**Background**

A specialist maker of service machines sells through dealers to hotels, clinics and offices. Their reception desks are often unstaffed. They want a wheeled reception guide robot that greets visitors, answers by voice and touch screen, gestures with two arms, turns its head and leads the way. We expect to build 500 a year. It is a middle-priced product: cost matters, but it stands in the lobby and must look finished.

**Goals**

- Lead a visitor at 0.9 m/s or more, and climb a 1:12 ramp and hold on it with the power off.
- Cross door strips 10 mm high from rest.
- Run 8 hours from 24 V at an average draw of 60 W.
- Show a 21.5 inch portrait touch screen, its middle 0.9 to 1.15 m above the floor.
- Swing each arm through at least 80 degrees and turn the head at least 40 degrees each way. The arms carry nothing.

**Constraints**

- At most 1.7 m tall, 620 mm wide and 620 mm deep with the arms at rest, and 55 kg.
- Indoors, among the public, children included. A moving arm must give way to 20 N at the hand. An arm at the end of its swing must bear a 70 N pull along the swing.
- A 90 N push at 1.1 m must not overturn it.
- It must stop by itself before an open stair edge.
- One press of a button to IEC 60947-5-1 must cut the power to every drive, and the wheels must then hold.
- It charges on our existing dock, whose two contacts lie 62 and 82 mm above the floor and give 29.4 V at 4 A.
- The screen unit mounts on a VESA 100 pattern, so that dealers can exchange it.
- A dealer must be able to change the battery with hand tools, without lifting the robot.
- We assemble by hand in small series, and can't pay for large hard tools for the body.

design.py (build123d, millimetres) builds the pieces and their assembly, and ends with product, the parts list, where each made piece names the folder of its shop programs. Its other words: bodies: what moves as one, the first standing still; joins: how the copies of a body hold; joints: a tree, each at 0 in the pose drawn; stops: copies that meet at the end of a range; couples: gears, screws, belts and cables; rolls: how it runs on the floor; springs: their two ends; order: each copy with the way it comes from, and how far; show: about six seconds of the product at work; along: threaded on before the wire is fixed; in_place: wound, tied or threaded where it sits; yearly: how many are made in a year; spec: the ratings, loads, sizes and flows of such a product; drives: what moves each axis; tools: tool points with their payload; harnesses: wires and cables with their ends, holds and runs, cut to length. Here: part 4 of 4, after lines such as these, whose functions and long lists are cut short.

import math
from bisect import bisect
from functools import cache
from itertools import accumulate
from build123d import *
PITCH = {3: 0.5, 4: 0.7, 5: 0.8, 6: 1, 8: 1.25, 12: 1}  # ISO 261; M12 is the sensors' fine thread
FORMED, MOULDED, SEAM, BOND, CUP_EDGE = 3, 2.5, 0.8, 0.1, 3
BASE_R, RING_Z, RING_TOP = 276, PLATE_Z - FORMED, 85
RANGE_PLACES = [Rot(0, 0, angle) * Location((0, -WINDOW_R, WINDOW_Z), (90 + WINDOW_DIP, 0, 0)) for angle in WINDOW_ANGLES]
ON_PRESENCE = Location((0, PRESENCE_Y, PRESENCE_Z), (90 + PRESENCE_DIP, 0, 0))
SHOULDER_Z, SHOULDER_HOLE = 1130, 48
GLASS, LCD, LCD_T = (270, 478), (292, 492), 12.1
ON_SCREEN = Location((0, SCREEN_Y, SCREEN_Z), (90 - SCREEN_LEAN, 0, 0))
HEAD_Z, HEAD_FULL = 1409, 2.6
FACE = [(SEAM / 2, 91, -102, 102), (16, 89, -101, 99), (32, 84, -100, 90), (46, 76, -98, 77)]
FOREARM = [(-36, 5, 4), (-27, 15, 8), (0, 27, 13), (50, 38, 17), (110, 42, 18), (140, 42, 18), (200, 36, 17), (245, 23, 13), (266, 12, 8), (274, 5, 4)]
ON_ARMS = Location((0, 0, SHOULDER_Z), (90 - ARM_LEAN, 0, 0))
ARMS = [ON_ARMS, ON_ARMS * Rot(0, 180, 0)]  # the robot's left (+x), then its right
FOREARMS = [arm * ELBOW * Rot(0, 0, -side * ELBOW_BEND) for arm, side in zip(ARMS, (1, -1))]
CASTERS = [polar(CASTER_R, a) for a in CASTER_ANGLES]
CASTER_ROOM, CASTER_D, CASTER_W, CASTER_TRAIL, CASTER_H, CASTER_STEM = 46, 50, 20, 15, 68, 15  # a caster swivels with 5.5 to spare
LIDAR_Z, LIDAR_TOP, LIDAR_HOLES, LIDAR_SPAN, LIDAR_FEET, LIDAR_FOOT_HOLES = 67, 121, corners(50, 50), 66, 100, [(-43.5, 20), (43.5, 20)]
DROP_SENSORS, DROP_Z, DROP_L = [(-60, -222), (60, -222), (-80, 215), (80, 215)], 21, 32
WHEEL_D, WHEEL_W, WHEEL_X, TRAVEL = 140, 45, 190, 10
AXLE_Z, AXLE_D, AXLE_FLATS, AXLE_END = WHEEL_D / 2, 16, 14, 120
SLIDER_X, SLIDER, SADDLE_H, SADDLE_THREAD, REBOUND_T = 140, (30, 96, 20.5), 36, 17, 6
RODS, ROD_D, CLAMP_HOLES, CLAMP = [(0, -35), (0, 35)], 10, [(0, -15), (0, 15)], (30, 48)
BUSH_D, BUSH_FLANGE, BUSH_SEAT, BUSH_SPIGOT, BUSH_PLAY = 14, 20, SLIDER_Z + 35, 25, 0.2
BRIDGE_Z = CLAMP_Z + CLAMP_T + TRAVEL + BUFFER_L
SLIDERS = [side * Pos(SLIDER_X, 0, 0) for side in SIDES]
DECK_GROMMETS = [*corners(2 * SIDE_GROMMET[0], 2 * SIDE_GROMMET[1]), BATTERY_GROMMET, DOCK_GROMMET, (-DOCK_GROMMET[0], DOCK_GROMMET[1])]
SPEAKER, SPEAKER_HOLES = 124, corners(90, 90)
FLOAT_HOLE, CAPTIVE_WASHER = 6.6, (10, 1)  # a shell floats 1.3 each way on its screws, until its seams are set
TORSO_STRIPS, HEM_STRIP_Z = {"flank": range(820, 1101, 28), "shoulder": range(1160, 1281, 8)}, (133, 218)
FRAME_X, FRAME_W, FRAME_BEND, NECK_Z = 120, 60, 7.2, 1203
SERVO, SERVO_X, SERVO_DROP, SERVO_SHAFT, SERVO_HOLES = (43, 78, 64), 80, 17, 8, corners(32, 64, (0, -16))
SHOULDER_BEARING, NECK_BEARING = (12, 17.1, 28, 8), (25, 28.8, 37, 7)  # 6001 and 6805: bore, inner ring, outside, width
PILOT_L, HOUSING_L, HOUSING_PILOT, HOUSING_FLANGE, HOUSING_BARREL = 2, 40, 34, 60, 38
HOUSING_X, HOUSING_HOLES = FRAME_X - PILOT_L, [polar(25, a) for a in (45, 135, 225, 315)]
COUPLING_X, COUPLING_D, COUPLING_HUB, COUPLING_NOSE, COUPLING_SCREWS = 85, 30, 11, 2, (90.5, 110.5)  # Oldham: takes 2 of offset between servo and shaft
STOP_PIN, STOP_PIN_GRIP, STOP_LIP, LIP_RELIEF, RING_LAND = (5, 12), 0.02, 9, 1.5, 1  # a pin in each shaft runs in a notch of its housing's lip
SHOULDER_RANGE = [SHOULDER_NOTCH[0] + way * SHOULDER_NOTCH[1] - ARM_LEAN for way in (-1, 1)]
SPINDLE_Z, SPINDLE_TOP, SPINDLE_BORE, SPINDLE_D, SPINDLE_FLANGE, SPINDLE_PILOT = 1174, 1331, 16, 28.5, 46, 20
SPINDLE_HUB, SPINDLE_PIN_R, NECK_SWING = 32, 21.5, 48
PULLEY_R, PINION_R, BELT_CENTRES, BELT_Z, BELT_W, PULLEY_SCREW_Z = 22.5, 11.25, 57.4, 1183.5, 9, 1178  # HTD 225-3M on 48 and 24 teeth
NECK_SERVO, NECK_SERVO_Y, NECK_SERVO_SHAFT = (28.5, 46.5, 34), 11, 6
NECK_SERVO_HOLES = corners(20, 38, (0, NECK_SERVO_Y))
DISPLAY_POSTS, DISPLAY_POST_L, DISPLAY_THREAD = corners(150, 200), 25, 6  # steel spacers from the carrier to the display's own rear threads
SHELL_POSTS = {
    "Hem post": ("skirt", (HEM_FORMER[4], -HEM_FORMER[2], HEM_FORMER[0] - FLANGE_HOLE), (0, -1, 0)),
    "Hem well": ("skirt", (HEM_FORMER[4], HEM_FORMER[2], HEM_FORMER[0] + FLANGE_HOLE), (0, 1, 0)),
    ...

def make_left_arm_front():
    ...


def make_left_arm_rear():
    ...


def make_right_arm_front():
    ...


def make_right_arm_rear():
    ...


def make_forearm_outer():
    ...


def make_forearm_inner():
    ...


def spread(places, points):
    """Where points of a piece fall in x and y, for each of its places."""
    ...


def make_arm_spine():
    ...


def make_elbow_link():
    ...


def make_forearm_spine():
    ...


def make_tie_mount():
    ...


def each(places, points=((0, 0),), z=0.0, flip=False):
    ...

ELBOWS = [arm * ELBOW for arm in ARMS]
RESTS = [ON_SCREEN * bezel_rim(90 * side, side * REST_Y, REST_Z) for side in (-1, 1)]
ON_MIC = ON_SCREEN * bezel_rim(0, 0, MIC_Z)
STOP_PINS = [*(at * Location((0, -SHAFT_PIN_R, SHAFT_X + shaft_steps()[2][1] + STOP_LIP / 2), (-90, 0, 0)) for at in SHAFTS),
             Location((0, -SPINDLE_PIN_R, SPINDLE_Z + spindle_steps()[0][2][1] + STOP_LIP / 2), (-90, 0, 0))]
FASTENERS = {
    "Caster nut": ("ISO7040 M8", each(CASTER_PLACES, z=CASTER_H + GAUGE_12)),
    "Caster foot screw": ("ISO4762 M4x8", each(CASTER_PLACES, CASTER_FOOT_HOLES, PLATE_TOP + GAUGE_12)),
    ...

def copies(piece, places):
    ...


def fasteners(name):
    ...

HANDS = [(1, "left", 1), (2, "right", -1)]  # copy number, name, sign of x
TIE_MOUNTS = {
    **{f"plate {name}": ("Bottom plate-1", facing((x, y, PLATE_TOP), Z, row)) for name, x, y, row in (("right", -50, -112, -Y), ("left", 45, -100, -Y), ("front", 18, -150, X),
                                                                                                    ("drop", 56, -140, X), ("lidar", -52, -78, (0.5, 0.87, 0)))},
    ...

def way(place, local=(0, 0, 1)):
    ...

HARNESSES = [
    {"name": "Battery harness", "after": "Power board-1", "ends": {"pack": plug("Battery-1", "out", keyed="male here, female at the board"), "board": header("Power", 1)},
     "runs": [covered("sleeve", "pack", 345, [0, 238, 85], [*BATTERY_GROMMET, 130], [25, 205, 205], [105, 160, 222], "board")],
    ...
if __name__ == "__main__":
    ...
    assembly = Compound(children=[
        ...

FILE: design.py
        *copies(make_arm_spine(), ARMS),  # Arm spine
        *copies(make_elbow_link(), ELBOWS),  # Elbow link
        ON_ARMS * make_left_arm_front(),  # Left arm front-1
        ON_ARMS * make_left_arm_rear(),  # Left arm rear-1
        ON_ARMS * make_right_arm_front(),  # Right arm front-1
        ON_ARMS * make_right_arm_rear(),  # Right arm rear-1
        *copies(make_forearm_spine(), [FOREARMS[0], FOREARMS[1] * Rot(180, 0, 0)]),  # Forearm spine
        *copies(make_forearm_outer(), FOREARMS),  # Forearm outer
        *copies(make_forearm_inner(), each(FOREARMS, flip=True)),  # Forearm inner
        *copies(make_tie_mount(), [place for carrier, place in TIE_MOUNTS.values()]),  # Tie mount
        *fasteners("Caster nut"),  # Caster nut
        *fasteners("Caster foot screw"),  # Caster foot screw
        *fasteners("Rod screw"),  # Rod screw
        *fasteners("Wheel plate screw"),  # Wheel plate screw
        *fasteners("Bridge screw"),  # Bridge screw
        *fasteners("Clamp screw"),  # Clamp screw
        *fasteners("Strap screw"),  # Strap screw
        *fasteners("Battery stop screw"),  # Battery stop screw
        *fasteners("Lidar screw"),  # Lidar screw
        *fasteners("Lidar foot screw"),  # Lidar foot screw
        *fasteners("Strip stud"),  # Strip stud
        *fasteners("Strip nut"),  # Strip nut
        *fasteners("Terminal nut"),  # Terminal nut
        *fasteners("Dock nut"),  # Dock nut
        *fasteners("Dock screw"),  # Dock screw
        *fasteners("Dock foot screw"),  # Dock foot screw
        *fasteners("Post screw"),  # Post screw
        *fasteners("Deck screw"),  # Deck screw
        *fasteners("Foot nut"),  # Foot nut
        *fasteners("Board standoff"),  # Board standoff
        *fasteners("Cover screw"),  # Cover screw
        *fasteners("Ring screw"),  # Ring screw
        *fasteners("Board screw"),  # Board screw
        *fasteners("Unit screw"),  # Unit screw
        *fasteners("Foot screw"),  # Foot screw
        *fasteners("Former nut"),  # Former nut
        *fasteners("Waist nut"),  # Waist nut
        *fasteners("Waist screw"),  # Waist screw
        *fasteners("Speaker screw"),  # Speaker screw
        *fasteners("Cheek bolt"),  # Cheek bolt
        *fasteners("Cheek nut"),  # Cheek nut
        *fasteners("Frame nut"),  # Frame nut
        *fasteners("Frame screw"),  # Frame screw
        *fasteners("Housing screw"),  # Housing screw
        *fasteners("Servo screw"),  # Servo screw
        *fasteners("Servo foot nut"),  # Servo foot nut
        *fasteners("Servo foot screw"),  # Servo foot screw
        *fasteners("Coupling screw"),  # Coupling screw
        *fasteners("Yoke nut"),  # Yoke nut
        *fasteners("Yoke screw"),  # Yoke screw
        *fasteners("Neck housing screw"),  # Neck housing screw
        *fasteners("Neck servo screw"),  # Neck servo screw
        *fasteners("Neck plate screw"),  # Neck plate screw
        *fasteners("Pulley screw"),  # Pulley screw
        *fasteners("Spindle screw"),  # Spindle screw
        *fasteners("Head nut"),  # Head nut
        *fasteners("Head front screw"),  # Head front screw
        *fasteners("Head rear screw"),  # Head rear screw
        *fasteners("Face screw"),  # Face screw
        *fasteners("Visor screw"),  # Visor screw
        *fasteners("Skirt front screw"),  # Skirt front screw
        *fasteners("Skirt rear screw"),  # Skirt rear screw
        *fasteners("Panel screw"),  # Panel screw
        *fasteners("Torso front screw"),  # Torso front screw
        *fasteners("Torso rear screw"),  # Torso rear screw
        *fasteners("Carrier nut"),  # Carrier nut
        *fasteners("Carrier standoff"),  # Carrier standoff
        *fasteners("Carrier screw"),  # Carrier screw
        *fasteners("Spacer screw"),  # Spacer screw
        *fasteners("Computer screw"),  # Computer screw
        *fasteners("Microphone screw"),  # Microphone screw
        *fasteners("Rest screw"),  # Rest screw
        *fasteners("Bezel screw"),  # Bezel screw
        *fasteners("VESA screw"),  # VESA screw
        *fasteners("Flange screw"),  # Flange screw
        *fasteners("Link screw"),  # Link screw
        *fasteners("Elbow screw"),  # Elbow screw
        *fasteners("Arm insert"),  # Arm insert
        *fasteners("Arm screw"),  # Arm screw
        *fasteners("Forearm insert"),  # Forearm insert
        *fasteners("Forearm screw"),  # Forearm screw
    ])


# ---- The product
def all_of(name, count=None):
    return [f"{name}-{k + 1}" for k in range(count or len(FASTENERS[name][1]))]


def share(name, k, groups=2, count=None):
    """The copies of a piece that belong to the k-th of several like groups."""
    names = all_of(name, count)
    return names[(k - 1) * len(names) // groups:k * len(names) // groups]


def made(material, finish, *names):
    return {name: {"folder": name.lower().replace(" ", "_"), "material": material, "finish": finish} for name in names}


def bought(name, grams, finish="black plastic", **more):
    return {"bought": name, "grams": grams, "finish": finish, **more}


def thread(d, start, end, male=False, pitch=None):
    return {"male": male, "d": d, "pitch": pitch or PITCH[d], "from": list(start), "to": list(end)}


def tapped_holes(d, points, depth):
    return [thread(d, (x, y, 0), (x, y, depth)) for x, y in points]


def put(names, source=None, travel=None):
    names = [names] if isinstance(names, str) else list(names)
    return {"put": names, "from": list(source), "travel": travel or 60} if source else {"put": names}


def drive(name, k=1, groups=1):
    """The steps that put in a set of fasteners, each along its own axis."""
    kind, size = FASTENERS[name][0].split()
    travel, sets = float(size.partition("x")[2] or 14) + 2, {}
    for copy, place in zip(all_of(name), FASTENERS[name][1]):
        if copy in share(name, k, groups):
            sets.setdefault(tuple(way(place, (0, 0, -1 if kind in ("STUD", "STANDOFF") else 1))), []).append(copy)
    return [put(names, source, travel) for source, names in sets.items()]


def group(name, steps, source=None, travel=None, path=None):
    return [{"group": name, "steps": steps}, {"put": ["@" + name], "path": path} if path else put("@" + name, source, travel)]


def mounts(*carriers):
    """The steps that stick the tie mounts on these copies."""
    return [put(f"Tie mount-{k}", way(place), 8) for k, (carrier, place) in enumerate(TIE_MOUNTS.values(), 1) if carrier in carriers]


def joined(names, others, how):
    """Joins each of names to its share of others."""
    others = [others] if isinstance(others, str) else others
    return [[name, others[k * len(others) // len(names)], how] for k, name in enumerate(names)]


ABOVE, BELOW, AHEAD, BEHIND = (0, 0, 1), (0, 0, -1), (0, -1, 0), (0, 1, 0)
SCREEN_OUT, SCREEN_IN = way(ON_SCREEN), way(ON_SCREEN, BELOW)
WHITE, FRAME_BLACK = "#f4f2ec paint", "dark grey paint"
HUB_MOTOR = "5.5 inch brushless hub motor 24 V 100 W, 3 N m rated, 8 peak, with rubber tyre, Hall sensors, 1024-line encoder and spring-applied brake of 2 N m"
CASTER = "swivel castor 50 mm with M8 stem, trail 15, polyurethane, 40 kg"
SHOULDER_SERVO = "RS-485 bus servo 24 V, for a supply of 20 to 30 V, steel gears 232:1, back-drivable, 12-bit absolute encoder, current limit, 4 N m rated, 12 stall"
HEAD_SERVO = "RS-485 bus servo 24 V, for a supply of 20 to 30 V, steel gears 353:1, back-drivable, 12-bit absolute encoder, current limit, 1 N m rated, 4 stall"
SHELL_SCREW = bought("socket cap screw M4x12 with captive washer of 10", 2.5, "zinc steel", threads=[thread(4, (0, 0, 0), (0, 0, CAPTIVE_WASHER[1] - 12), True)])
TORSO_LAPS = [f"{hand} {name} strip-1" for hand in ("Left", "Right") for name in TORSO_STRIPS]


def caster_steps(k):
    steps = [put(f"Caster bracket-{k}"), put([f"Caster {part}-{k}" for part in ("stem", "fork", "wheel")], BELOW), *drive("Caster nut", k, 4)]
    return group(f"caster {k}", steps, ABOVE)


def wheel_steps(k, hand):
    slider = [put(f"Slider-{k}"), put(share("Guide bush", k, count=4), ABOVE, 30), put([f"Hub motor stator-{k}", f"Hub motor wheel-{k}"], ABOVE), put(f"Axle clamp-{k}", ABOVE), *drive("Clamp screw", k, 2)]
    bridge = [put(f"Spring bridge-{k}"), put(f"Bump buffer-{k}", BELOW, 10)]
    module = [put(f"Wheel plate-{k}"), put(share("Guide rod", k, count=4), ABOVE), put(share("Rebound washer", k, count=4), ABOVE, 100),
              *group(f"{hand} wheel", slider, ABOVE, 140), put(share("Wheel spring", k, count=4), ABOVE), *group(f"{hand} bridge", bridge, ABOVE), *drive("Rod screw", k, 2), *drive("Bridge screw", k, 2)]
    return [*group(f"{hand} suspension", module, BELOW, 130), *drive("Wheel plate screw", k, 2)]


def nutted(name, travel, *nuts):
    """A former gets its nuts under the press, then goes down over the column."""
    return group(name.lower(), [put(f"{name}-1"), *drive(*nuts)], ABOVE, travel)


def bearing_step(name, k, source):
    return put([f"{name} bearing outer-{k}", f"{name} bearing inner-{k}"], source, 12)


def pin_step(k):
    return put(f"Stop pin-{k}", way(STOP_PINS[k - 1], BELOW), STOP_PIN[1])


def shoulder_steps(k, hand, side):
    out, inward = (side, 0, 0), (-side, 0, 0)
    cartridge = [put(f"Shoulder housing-{k}"), bearing_step("Shoulder", 2 * k - 1, inward), bearing_step("Shoulder", 2 * k, out),
                 *group(f"{hand} shaft", [put(f"Shoulder shaft-{k}"), pin_step(k)], out, 80)]
    servo = [put(f"Servo bracket-{k}"), *drive("Servo foot nut", k, 2), put([f"Shoulder servo-{k}", f"Shoulder servo output-{k}"], inward, 20), *drive("Servo screw", k, 2)]
    return [*group(f"{hand} cartridge", cartridge, out, 30), *drive("Housing screw", k, 2), put(f"Shoulder coupling-{k}", inward, 20),
            *group(f"{hand} servo", servo, path=[[-12 * side, 0, 0], [0, 80, 0]]), *drive("Servo foot screw", k, 2), *drive("Coupling screw", k, 2)]


def panel_steps(k, hand, side):
    """A side panel is screwed on from inside, while the back is still open."""
    studs = share("Hem stud", k, count=4) + share("Hip stud", k, count=4)
    return [*group(f"{hand} panel", [put(f"Side panel-{k}"), put(studs, (-side, 0, 0), 20)], (side, 0, 0)), {"put": share("Panel screw", k), "path": [[-20 * side, 0, 0], [0, 300, 0]]}]


def arm_steps(k, hand, side):
    elbow, shell = ELBOWS[k - 1], hand.capitalize() + " arm"
    forearm = [put(f"Elbow link-{k}"), *group(f"{hand} forearm shell", [put(f"Forearm outer-{k}"), *drive("Forearm insert", k, 2)], way(elbow, BELOW), 30),
               put(f"Forearm spine-{k}", way(elbow, BELOW), 20), *drive("Elbow screw", k, 2),
               put(f"Forearm inner-{k}", way(elbow, BELOW), 30), *drive("Forearm screw", k, 2)]
    return [*group(f"{hand} spine", [put(f"Arm flange-{k}"), put(f"Arm spine-{k}", (side, 0, 0), 20)], (side, 0, 0), 20), *drive("Flange screw", k, 2),
            *group(f"{hand} forearm", forearm, way(elbow, (0, -1, 0)), 20), *drive("Link screw", k, 2),
            *group(f"{hand} arm shell", [put(f"{shell} front-1"), *drive("Arm insert", k, 2)], way(ON_ARMS), 50), put(f"{shell} rear-1", way(ON_ARMS, BELOW), 50), *drive("Arm screw", k, 2)]


def arm_copies(k, hand):
    single = ("Shoulder shaft", "Stop pin", "Shoulder coupling", "Shoulder servo output", "Arm flange", "Arm spine", "Elbow link", "Forearm spine", "Forearm outer", "Forearm inner")
    screws = ("Coupling screw", "Flange screw", "Link screw", "Elbow screw", "Arm insert", "Arm screw", "Forearm insert", "Forearm screw")
    return [*(f"{name}-{k}" for name in single), *(f"{hand.capitalize()} arm {half}-1" for half in ("front", "rear")), *share("Shoulder bearing inner", k, count=4),
            *(copy for name in screws for copy in share(name, k))]


product = {
    "name": "Reception guide robot",
    "yearly": 500,
    "pieces": {
        **made("ABS", WHITE, "Base ring", "Base cover", "Skirt front", "Skirt rear", "Side panel", "Torso front", "Torso rear", "Screen bezel", "Screen back", "Microphone bar", "Head front",
               "Head rear", "Left arm front", "Left arm rear", "Right arm front", "Right arm rear", "Forearm outer", "Forearm inner"),
        **made("ABS", "white plastic", "Sonar bezel", "Hand rest", "Neck collar", *SHELL_POSTS),
        **made("ABS", "black plastic", "Waist band"),
        **made("ABS V0", "black plastic", "Dock panel"),
        **made("PC", "#08080a plastic", "Visor"),
        **made("PC", "#e0141e plastic", "Face lens"),
        **made("mild steel S235", FRAME_BLACK, "Bottom plate", "Column", "Column sleeve", "Column foot", "Column cap", "Hem former", "Hip former", "Chest former", "Waist plate", "Speaker plate"),
        **made("mild steel S235", "zinc steel", "Caster bracket", "Wheel plate", "Axle clamp", "Spring bridge", "Battery stop", "Battery strap", "Lidar bracket", "Dock bracket", "Screen cheek",
               "Screen carrier", "Neck yoke", "Neck plate", "Servo bracket", "Head frame"),
        **made("aluminium 5052-H32", WHITE, "Deck"),
        **made("aluminium 5052-H32", "aluminium", "Shoulder frame"),
        **made("structural steel S355", FRAME_BLACK, "Arm flange", "Arm spine"),
        **made("aluminium 6061-T6", "aluminium", "Slider", "Shoulder housing", "Neck housing", "Neck spindle", "Forearm spine"),
        **made("aluminium 6061-T6", "polished aluminium", "Elbow link"),
        **made("free-cutting steel 11SMnPb30", "zinc steel", "Deck post"),
        **made("alloy steel 42CrMo4", "zinc steel", "Shoulder shaft"),  # bar bought quenched and tempered
        **made("stainless steel 303", "stainless steel", "Guide rod"),
        **made("acetal (POM)", "white plastic", "Guide bush"),
        **made("spring steel", "blackened steel", "Wheel spring"),
        **made("brass C260", "nickel", "Charging strip"),
        **made("FR4", "green", "Power board", "Control board", "Face board"),
        "Hub motor stator": bought(HUB_MOTOR, 1450, "steel"),
        "Hub motor wheel": bought(HUB_MOTOR, 1250, "#202020 paint"),
        "Caster stem": bought(CASTER, 26, "zinc steel", threads=[thread(8, (0, 0, CASTER_H), (0, 0, CASTER_H + CASTER_STEM), True)]),
        "Caster fork": bought(CASTER, 75, "zinc steel"),
        "Caster wheel": bought(CASTER, 40),
        "Rebound washer": bought("rubber washer 9.5 x 20 x 6", 2, "black rubber", material="rubber NBR"),
        "Bump buffer": bought("rubber buffer 16 x 20 with M5 stud", 11, "black rubber", material="rubber NR", threads=[thread(5, (0, 0, 0), (0, 0, 6), True)]),
        "Battery": bought("lithium-ion battery pack 24 V 25 Ah with 30 A protection board (BMS), thermistor, 20 A blade fuse and XT60 socket", 4000, "#1f5fbf plastic"),
        "Battery pad": bought("self-adhesive EPDM foam strip 30 x 6, faced with slip film", 3, "black rubber", material="foam"),
        "Lidar": bought("2D lidar 905 nm, 20 m, 5 V 2.5 W, USB", 330, "#08080a plastic", threads=tapped_holes(3, LIDAR_HOLES, 8)),
        "Drop sensor": bought("infrared drop sensor M12x1, 5 V 20 mA, with lead", 15, "nickel", threads=[thread(12, (0, 0, 0), (0, 0, DROP_L), True)]),
        "Drop sensor nut": bought("sensor lock nut M12x1", 3, "nickel", threads=[thread(12, (0, 0, 0), (0, 0, 4))]),
        "Range sensor": bought("infrared range sensor 5 V 30 mA, 0.8 m", 5),
        "Main switch": bought("snap-in rocker switch 22 x 28, 24 V DC 25 A", 18),
        "Dock receiver": bought("infrared dock receiver 38 kHz, 5 V, with lead", 4),
        "Charging jack": {"bought": "JACK 5.5x2.1"},
        "Jack nut": {"bought": "ISO4035 M8x1"},
        "Wheel driver": bought("dual hub motor servo driver 24 V, 2 x 15 A, CAN, with stop input and two brake outputs", 430, "dark grey paint"),
        "Navigation computer": bought("fanless navigation computer 12 V 15 W with six-axis inertial unit", 750, "aluminium"),
        "Deck grommet": bought("rubber grommet 24 x 28 for 5 mm plate", 3, "black rubber", material="rubber EPDM"),
        "Trunk grommet": bought("rubber grommet 24 x 28 for 2 mm sheet", 2, "black rubber", material="rubber EPDM"),
        "Speaker": bought("4 inch loudspeaker in a closed box, 8 ohm 10 W", 780, threads=tapped_holes(4, SPEAKER_HOLES, 10)),
        "Ultrasonic sensor": bought("ultrasonic range module, transmitter and receiver, 5 V 15 mA, 2 m", 10),
        "Presence sensor": bought("infrared time-of-flight sensor 20 mm, 8 x 8 zones over 60 x 60 degrees, 3.5 m, 5 V 80 mA, UART", 8, "dark grey plastic"),
        "Side trim": bought("self-adhesive TPE trim profile 7 x 1.5, cut to length", 20, "#77797a plastic", material="TPE"),
        **{f"{name} strip": bought(f"self-adhesive PVC joining strip {width} x 1.5, cut to length", grams, "white plastic", material="PVC", flexible=True)
           for name, width, grams in (("Hem", 20, 4), ("Ring", 15, 49), ("Left flank", 20, 12), ("Right flank", 20, 12), ("Left shoulder", 20, 8), ("Right shoulder", 20, 8))},
        "Shoulder bearing outer": {"bought": "BEARING 6001"},
        "Shoulder bearing inner": {"bought": "BEARING 6001"},
        "Neck bearing outer": {"bought": "BEARING 6805"},
        "Neck bearing inner": {"bought": "BEARING 6805"},
        "Stop pin": bought("hardened dowel pin ISO 8734 5 x 12", 2, "steel"),
        "Shoulder coupling": bought("Oldham coupling 30 x 33, 7 N m rated, 14 peak, bores 8 and 12", 45, "aluminium",
                                    threads=[thread(6, (0, COUPLING_D / 2, x - COUPLING_X), (0, d / 2, x - COUPLING_X)) for x, d in zip(COUPLING_SCREWS, (SERVO_SHAFT, SHOULDER_BEARING[0]))]),
        "Shoulder servo": bought(SHOULDER_SERVO, 450, "dark grey paint", threads=tapped_holes(3, SERVO_HOLES, -7)),
        "Shoulder servo output": bought(SHOULDER_SERVO, 13, "steel"),
        "Neck servo": bought(HEAD_SERVO, 95, "dark grey paint", threads=tapped_holes(3, NECK_SERVO_HOLES, -7)),
        "Neck servo output": bought(HEAD_SERVO, 10, "steel"),
        "Neck pulley": bought("timing pulley HTD 3M, 48 teeth, without flanges, bore 25", 50, "aluminium", threads=[thread(4, (0, 19, PULLEY_SCREW_Z - SPINDLE_Z), (0, NECK_BEARING[0] / 2, PULLEY_SCREW_Z - SPINDLE_Z))]),
        "Neck pinion": bought("timing pulley HTD 3M, 24 teeth, bore 6", 15, "aluminium", threads=[thread(4, (0, 9, PULLEY_SCREW_Z - SPINDLE_Z), (0, NECK_SERVO_SHAFT / 2, PULLEY_SCREW_Z - SPINDLE_Z))]),
        "Neck belt": bought("timing belt HTD 225-3M-9", 6, "black rubber", material="rubber CR"),
        "Stop button": bought("latching mushroom emergency stop switch 22 mm, 2 NC, 24 V 3 A", 50, "#c0281e plastic", threads=[thread(22, (0, 0, 0), (0, 0, -34), True, 1)]),
        "Stop button nut": bought("panel nut M22x1", 5, "nickel", threads=[thread(22, (0, 0, 0), (0, 0, 4), pitch=1)]),
        "Interaction computer": bought("Android interaction computer 12 V 10 W with heat sink, fan, Wi-Fi and 10 W amplifier", 190, "#1d5c34 plastic"),
        "Aerial": bought("self-adhesive Wi-Fi aerial with U.FL lead", 2),
        "Display": bought("21.5 inch LCD 1920 x 1080 in a steel chassis, with bonded capacitive touch glass, 12 V 18 W", 2900, "#9db4dc plastic",
                          threads=[thread(4, (x, y, -MOULDED - LCD_T), (x, y, DISPLAY_THREAD + 1.5 - MOULDED - LCD_T)) for x, y in DISPLAY_POSTS]),
        "Bezel tape": bought("double-sided acrylic foam tape 4 x 0.6, cut to length", 3, "dark grey rubber", material="foam"),
        "Carrier spacer": bought("steel hexagon spacer M4 x 25, male and female", 7, "zinc steel",
                                 threads=[thread(4, (0, 0, 0), (0, 0, 10)), thread(4, (0, 0, DISPLAY_POST_L), (0, 0, DISPLAY_POST_L + DISPLAY_THREAD), True)]),
        "Camera": bought("USB camera module 8 megapixels, 5 V 1 W", 4),
        "Microphone array": bought("USB linear array of six microphones, 5 V 0.5 W", 9, "#1d5c34 plastic"),
        "Tie mount": bought("self-adhesive cable tie mount 14 x 14", 0.5, "white plastic", material="PA6"),
        **{name: SHELL_SCREW if catalogue.startswith("SEMS") else {"bought": catalogue} for name, (catalogue, places) in FASTENERS.items()},
    },
    "bodies": {
        "body": ["Bottom plate-1"],
        **{f"{hand} slider": [f"Slider-{k}", f"Hub motor stator-{k}", f"Axle clamp-{k}", *share("Guide bush", k, count=4), *share("Clamp screw", k)] for k, hand, side in HANDS},
        **{f"{hand} wheel": [f"Hub motor wheel-{k}"] for k, hand, side in HANDS},
        **{f"caster {part} {k}": [f"Caster {part}-{k}"] for k in range(1, 5) for part in ("fork", "wheel")},
        **{f"{hand} arm": arm_copies(k, hand) for k, hand, side in HANDS},
        "head": ["Neck spindle-1", "Stop pin-3", *all_of("Neck bearing inner", 2), "Neck pulley-1", "Pulley screw-1", "Head frame-1", "Head front-1", "Head rear-1", "Face board-1", "Visor-1", "Face lens-1",
                 *(copy for name in ("Spindle screw", "Head nut", "Head front screw", "Head rear screw", "Face screw", "Visor screw") for copy in all_of(name)), *(step["put"][0] for step in mounts("Head frame-1"))],
        "neck pinion": ["Neck servo output-1", "Neck pinion-1", "Pulley screw-2"],
    },
    "joins": [
        *joined([f"{name}-1" for name in ("Column foot", "Column cap", "Hem former", "Hip former", "Waist plate", "Chest former", "Speaker plate")], "Column-1", "weld"),  # MIG fillets
        *joined(all_of("Arm spine", 2), all_of("Arm flange", 2), "weld"),  # MIG fillets
        *joined(all_of("Column sleeve", 2), "Column-1", "weld"),  # dressed flush
        *joined(all_of("Guide bush", 4), all_of("Slider", 2), "press"),
        *joined(all_of("Foot nut") + all_of("Board standoff"), "Deck-1", "press"),
        *joined(all_of("Servo foot nut"), all_of("Servo bracket", 2), "press"),
        *joined(all_of("Dock nut"), "Dock bracket-1", "press"),
        *joined(all_of("Strip stud"), all_of("Charging strip", 2), "press"),
        *joined(all_of("Former nut"), ["Hem former-1", "Hip former-1", "Chest former-1"], "press"),
        *joined(all_of("Waist nut"), "Waist plate-1", "press"),
        *joined(all_of("Frame nut"), "Shoulder frame-1", "press"),
        *joined(all_of("Yoke nut"), "Neck yoke-1", "press"),
        *joined(all_of("Head nut"), "Head frame-1", "press"),
        *joined(all_of("Carrier nut") + all_of("Carrier standoff"), "Screen carrier-1", "press"),
        *joined(all_of("Shoulder bearing outer", 4), all_of("Shoulder housing", 2), "press"),
        *joined(all_of("Shoulder bearing inner", 4), all_of("Shoulder shaft", 2), "glue"),  # retaining compound
        *joined(all_of("Neck bearing outer", 2), "Neck housing-1", "press"),
        *joined(all_of("Neck bearing inner", 2), "Neck spindle-1", "glue"),  # retaining compound
        *joined(all_of("Stop pin", 3), [*all_of("Shoulder shaft", 2), "Neck spindle-1"], "press"),
        *joined(all_of("Arm insert"), ["Left arm front-1", "Right arm front-1"], "press"),
        *joined(all_of("Forearm insert"), all_of("Forearm outer", 2), "press"),
        ["Main switch-1", "Dock panel-1", "snap"],
        *joined(all_of("Rebound washer", 4), all_of("Wheel plate", 2), "glue"),
        *joined(all_of("Range sensor", 3), "Base ring-1", "glue"),
        *joined([*all_of("Hem post", 2), *all_of("Hip post", 2), "Sonar bezel-1", "Presence sensor-1"], "Skirt front-1", "glue"),
        *joined(all_of("Hem well", 2) + all_of("Hip well", 2), "Skirt rear-1", "glue"),
        *joined(all_of("Waist post", 2) + all_of("Chest post", 2), "Torso front-1", "glue"),
        *joined(all_of("Waist well", 2) + all_of("Nape well", 2), "Torso rear-1", "glue"),
        *(join for name, count in (("Hem stud", 4), ("Hip stud", 4), ("Side trim", 2)) for join in joined(all_of(name, count), all_of("Side panel", 2), "glue")),
        *joined(all_of("Hem strip", 2), "Skirt front-1", "glue"), *joined(TORSO_LAPS, "Torso front-1", "glue"), ["Ring strip-1", "Base ring-1", "glue"],
        *joined(all_of("Aerial", 2), "Screen back-1", "glue"),
        *joined(["Bezel tape-1", "Camera-1"], "Screen bezel-1", "glue"), ["Display-1", "Bezel tape-1", "glue"],
        ["Face lens-1", "Visor-1", "glue"], ["Microphone array-1", "Microphone bar-1", "glue"], ["Ultrasonic sensor-1", "Sonar bezel-1", "glue"], ["Dock receiver-1", "Dock panel-1", "glue"],
        ["Battery pad-1", "Battery strap-1", "glue"], ["Neck collar-1", "Neck housing-1", "glue"],
        *([f"Tie mount-{k}", carrier, "glue"] for k, (carrier, place) in enumerate(TIE_MOUNTS.values(), 1)),
    ],
    "joints": [
        *({"name": f"{hand} suspension", "type": "slide", "on": "body", "moves": f"{hand} slider", "at": [side * SLIDER_X, 0, AXLE_Z], "axis": [0, 0, 1], "range": [-TRAVEL, TRAVEL]} for k, hand, side in HANDS),
        *({"name": f"{hand} wheel", "type": "hinge", "on": f"{hand} slider", "moves": f"{hand} wheel", "at": [side * WHEEL_X, 0, AXLE_Z], "axis": [1, 0, 0]} for k, hand, side in HANDS),
        *({"name": f"swivel {k}", "type": "hinge", "on": "body", "moves": f"caster fork {k}", "at": [x, y, CASTER_H - 6], "axis": [0, 0, 1]} for k, (x, y) in enumerate(CASTERS, 1)),
        *({"name": f"caster {k}", "type": "hinge", "on": f"caster fork {k}", "moves": f"caster wheel {k}", "at": [x, y + CASTER_TRAIL, CASTER_D / 2], "axis": [1, 0, 0]} for k, (x, y) in enumerate(CASTERS, 1)),
        *({"name": f"{hand} shoulder", "type": "hinge", "on": "body", "moves": f"{hand} arm", "at": [side * (HOUSING_X + HOUSING_L / 2), 0, SHOULDER_Z], "axis": [-1, 0, 0], "range": SHOULDER_RANGE} for k, hand, side in HANDS),
        {"name": "neck", "type": "hinge", "on": "body", "moves": "head", "at": [0, 0, NECK_Z], "axis": [0, 0, 1], "range": [-NECK_SWING, NECK_SWING]},
        {"name": "neck pinion", "type": "hinge", "on": "body", "moves": "neck pinion", "at": [BELT_CENTRES, 0, NECK_Z], "axis": [0, 0, 1]},
    ],
    "stops": [
        *({"joint": f"{hand} suspension", "at": -TRAVEL, "between": [f"Slider-{k}", f"Rebound washer-{2 * k}"]} for k, hand, side in HANDS),
        *({"joint": f"{hand} suspension", "at": TRAVEL, "between": [f"Axle clamp-{k}", f"Bump buffer-{k}"]} for k, hand, side in HANDS),
        *({"joint": f"{hand} shoulder", "at": end, "between": [f"Stop pin-{k}", f"Shoulder housing-{k}"]} for k, hand, side in HANDS for end in SHOULDER_RANGE),
        *({"joint": "neck", "at": end, "between": ["Stop pin-3", "Neck housing-1"]} for end in (-NECK_SWING, NECK_SWING)),
    ],
    "couples": [{"follows": "neck pinion", "drive": "neck", "between": ["Neck pinion-1", "Neck pulley-1"], "belt": "Neck belt-1"}],
    "springs": [{"copy": f"Wheel spring-{k + 1}", "from": ["body", [x, y, BRIDGE_Z]], "to": [f"{HANDS[k // 2][1]} slider", [x, y, BUSH_SEAT]]} for k, (x, y) in enumerate(spread(SLIDERS, RODS))],
    "rolls": {"along": [0, -1, 0], "wheels": [*([f"{hand} wheel", f"Hub motor wheel-{k}"] for k, hand, side in HANDS), *([f"caster {k}", f"Caster wheel-{k}"] for k in range(1, 5))]},
    "drives": [
        *({"joint": f"{hand} wheel", "by": [f"Hub motor stator-{k}", f"Hub motor wheel-{k}"], "rated": 3, "peak": 8, "speed": 820, "brake": True} for k, hand, side in HANDS),
        # The servos' current limits set these peaks: pushed harder, an arm or the head turns its servo back, and the encoder follows
        *({"joint": f"{hand} shoulder", "by": [f"Shoulder servo-{k}", f"Shoulder servo output-{k}"], "rated": 4, "peak": 5, "speed": 45} for k, hand, side in HANDS),
        {"joint": "neck", "by": ["Neck servo-1", "Neck servo output-1"], "rated": 1, "peak": 2, "speed": 60},
    ],
    "tools": [{"on": f"Forearm outer-{k}", "at": list((FOREARMS[k - 1] * Pos(FOREARM[-1][0], 0)).position), "payload_kg": 0} for k, hand, side in HANDS],  # the arms only point
    "harnesses": HARNESSES,
    "order": [
        put("Bottom plate-1"), *mounts("Bottom plate-1"),
        *(step for k in range(1, 5) for step in caster_steps(k)), *drive("Caster foot screw"),
        *(step for k, hand, side in HANDS for step in wheel_steps(k, hand)),
        *group("lidar", [put("Lidar bracket-1"), put("Lidar-1", ABOVE), *drive("Lidar screw")], ABOVE), *drive("Lidar foot screw"),
        put(all_of("Drop sensor", 4), ABOVE, 20), put(all_of("Drop sensor nut", 4), ABOVE, 30),
        put("Battery stop-1", ABOVE), *drive("Battery stop screw"),
        *group("strap", [put("Battery strap-1"), put("Battery pad-1", BELOW, 90)], ABOVE), *drive("Strap screw"),
        put(all_of("Deck post", 4), ABOVE), *drive("Post screw"), *mounts(*all_of("Caster bracket", 4)),
        *group("deck", [put("Deck-1"), *drive("Foot nut"), *drive("Board standoff"), put(all_of("Deck grommet", len(DECK_GROMMETS)), ABOVE, 10), *mounts("Deck-1"), put("Base cover-1", BELOW), *drive("Cover screw")], ABOVE),
        *drive("Deck screw"),
        put(["Power board-1", "Control board-1", "Wheel driver-1", "Navigation computer-1"], ABOVE), *drive("Board screw"), *drive("Unit screw"),
        *group("base ring", [put("Base ring-1"), put("Ring strip-1", ABOVE, 20), *(put(f"Range sensor-{k}", way(place, BELOW), 20) for k, place in enumerate(RANGE_PLACES, 1))], BELOW, 110),
        *drive("Ring screw"),  # the last step from below: from here on the chassis stands on its wheels
        *group("column", [put("Column foot-1"), put("Column-1", ABOVE), put(all_of("Column sleeve", 2), (1, 0, 0)), *nutted("Hem former", 800, "Former nut", 1, 3), put("Speaker plate-1", AHEAD),
                          *nutted("Hip former", 420, "Former nut", 2, 3), *nutted("Waist plate", 300, "Waist nut"), *nutted("Chest former", 220, "Former nut", 3, 3),
                          put("Column cap-1", ABOVE), put(all_of("Trunk grommet", 4), ABOVE, 10), *mounts("Column-1", "Column foot-1")], ABOVE), *drive("Foot screw"),
        put("Speaker-1", AHEAD), *drive("Speaker screw"), put("Waist band-1", ABOVE, 330), *drive("Waist screw"),
        put("Screen cheek-1", (1, 0, 0)), put("Screen cheek-2", (-1, 0, 0)), *drive("Cheek bolt"), *drive("Cheek nut"),
        *group("shoulders", [
            put("Shoulder frame-1"), *drive("Frame nut"), *(step for k, hand, side in HANDS for step in shoulder_steps(k, hand, side)), *mounts(*all_of("Shoulder servo", 2)),
            *group("neck", [put("Neck yoke-1"), *drive("Yoke nut"),
                            *group("neck cartridge", [put("Neck housing-1"), bearing_step("Neck", 1, BELOW), bearing_step("Neck", 2, ABOVE), put("Neck collar-1", ABOVE, 30),
                                                      *group("spindle", [put("Neck spindle-1"), pin_step(3)], ABOVE, 155)], ABOVE),
                            *drive("Neck housing screw"), *group("neck servo", [put("Neck plate-1"), put(["Neck servo-1", "Neck servo output-1"], ABOVE), *drive("Neck servo screw")], ABOVE),
                            put(["Neck pulley-1", "Neck pinion-1"], BELOW, 35), *drive("Pulley screw"), {"put": ["Neck belt-1"], "in_place": "wound"}, *drive("Neck plate screw")], ABOVE),
            *drive("Yoke screw")], ABOVE), *drive("Frame screw"),
        *group("skirt front", [put("Skirt front-1"), put(all_of("Hem post", 2) + all_of("Hip post", 2), BEHIND), put("Sonar bezel-1", AHEAD, 30), put("Ultrasonic sensor-1", BEHIND, 20),
                               put("Presence sensor-1", way(ON_PRESENCE), 30), *(put(f"Hem strip-{k}", (-side, 0, 0), 10) for k, hand, side in HANDS), *mounts("Skirt front-1")], AHEAD, 300), *drive("Skirt front screw"),
        *(step for k, hand, side in HANDS for step in panel_steps(k, hand, side)),
        *group("torso front", [put("Torso front-1"), put(all_of("Waist post", 2) + all_of("Chest post", 2) + TORSO_LAPS, BEHIND)], AHEAD, 200), *drive("Torso front screw"),
        *group("screen", [
            put("Screen bezel-1"), *group("microphones", [put("Microphone bar-1"), put("Microphone array-1", way(ON_MIC, BELOW), 25)], way(ON_MIC), 20), *drive("Microphone screw"),
            *(put(f"Hand rest-{k}", way(place), 20) for k, place in enumerate(RESTS, 1)), *drive("Rest screw"),
            put("Bezel tape-1", SCREEN_IN, 30), put(["Camera-1", "Display-1"], SCREEN_IN, 30), put(all_of("Carrier spacer", 4), SCREEN_IN, 10),
            *group("screen back", [put("Screen back-1"), *group("carrier", [put("Screen carrier-1"), *drive("Carrier nut"), *drive("Carrier standoff")], SCREEN_OUT), *drive("Carrier screw"),
                                   put(["Interaction computer-1", *all_of("Aerial", 2)], SCREEN_OUT), *drive("Computer screw")], SCREEN_IN),
            *drive("Spacer screw"), *drive("Bezel screw")], SCREEN_OUT),
        {"put": all_of("VESA screw"), "path": [[60 * v for v in SCREEN_IN], [0, 350, 0]]},
        *group("head frame", [put("Head frame-1"), *drive("Head nut"), *mounts("Head frame-1")], ABOVE), *drive("Spindle screw"),
        *group("face", [put("Head front-1"), put("Face board-1", AHEAD), *drive("Face screw"), *group("visor", [put("Visor-1"), put("Face lens-1", BEHIND)], AHEAD), *drive("Visor screw")], AHEAD, 100),
        *drive("Head front screw"), put("Head rear-1", BEHIND, 100), *drive("Head rear screw"),
        *group("torso rear", [put("Torso rear-1"), put(all_of("Waist well", 2) + all_of("Nape well", 2), AHEAD), put("Stop button-1", BEHIND), put("Stop button nut-1", AHEAD, 40)], BEHIND, 200), *drive("Torso rear screw"),
        put("Battery-1", BEHIND, 280), *group("dock bracket", [put("Dock bracket-1"), *drive("Dock nut")], BEHIND, 80), *drive("Dock foot screw"),
        *group("charging panel", [put("Dock panel-1"), *(step for k in (1, 2) for step in group(f"strip {k}", [put(f"Charging strip-{k}"), *drive("Strip stud", k, 2)], BEHIND, 20)), *drive("Strip nut"), *drive("Terminal nut"),
                                  *mounts("Dock panel-1"), put(["Main switch-1", "Dock receiver-1", "Charging jack-1"], BEHIND, 25), put("Jack nut-1", AHEAD, 20)], BEHIND), *drive("Dock screw"),
        *group("skirt rear", [put("Skirt rear-1"), put(all_of("Hem well", 2) + all_of("Hip well", 2), AHEAD)], BEHIND, 300), *drive("Skirt rear screw"),
        *(put(f"Side trim-{k}", (side, 0, 0), 20) for k, hand, side in HANDS),
        *(step for k, hand, side in HANDS for step in arm_steps(k, hand, side)),
    ],
    "show": [
        {"move": {"roll": 400}, "seconds": 1.3},
        {"light": True, "seconds": 0.3},
        {"move": {"left shoulder": 40, "right shoulder": 40, "neck": -25}, "seconds": 1},
        {"move": {"left shoulder": 60, "right shoulder": -20, "neck": 45}, "seconds": 1.4},
        {"move": {"left shoulder": 0, "right shoulder": 0, "neck": 0}, "seconds": 1.4},
        {"move": {"roll": 800}, "seconds": 1.2},
    ],
    "spec": {"grams": 45000, "size": [2 * BASE_R, None, HEAD_Z + FACE[0][3]], "volts": 24, "watts": 60, "run_hours": 8, "mates": [["Screen back-1", "VESA 100"]]},
}
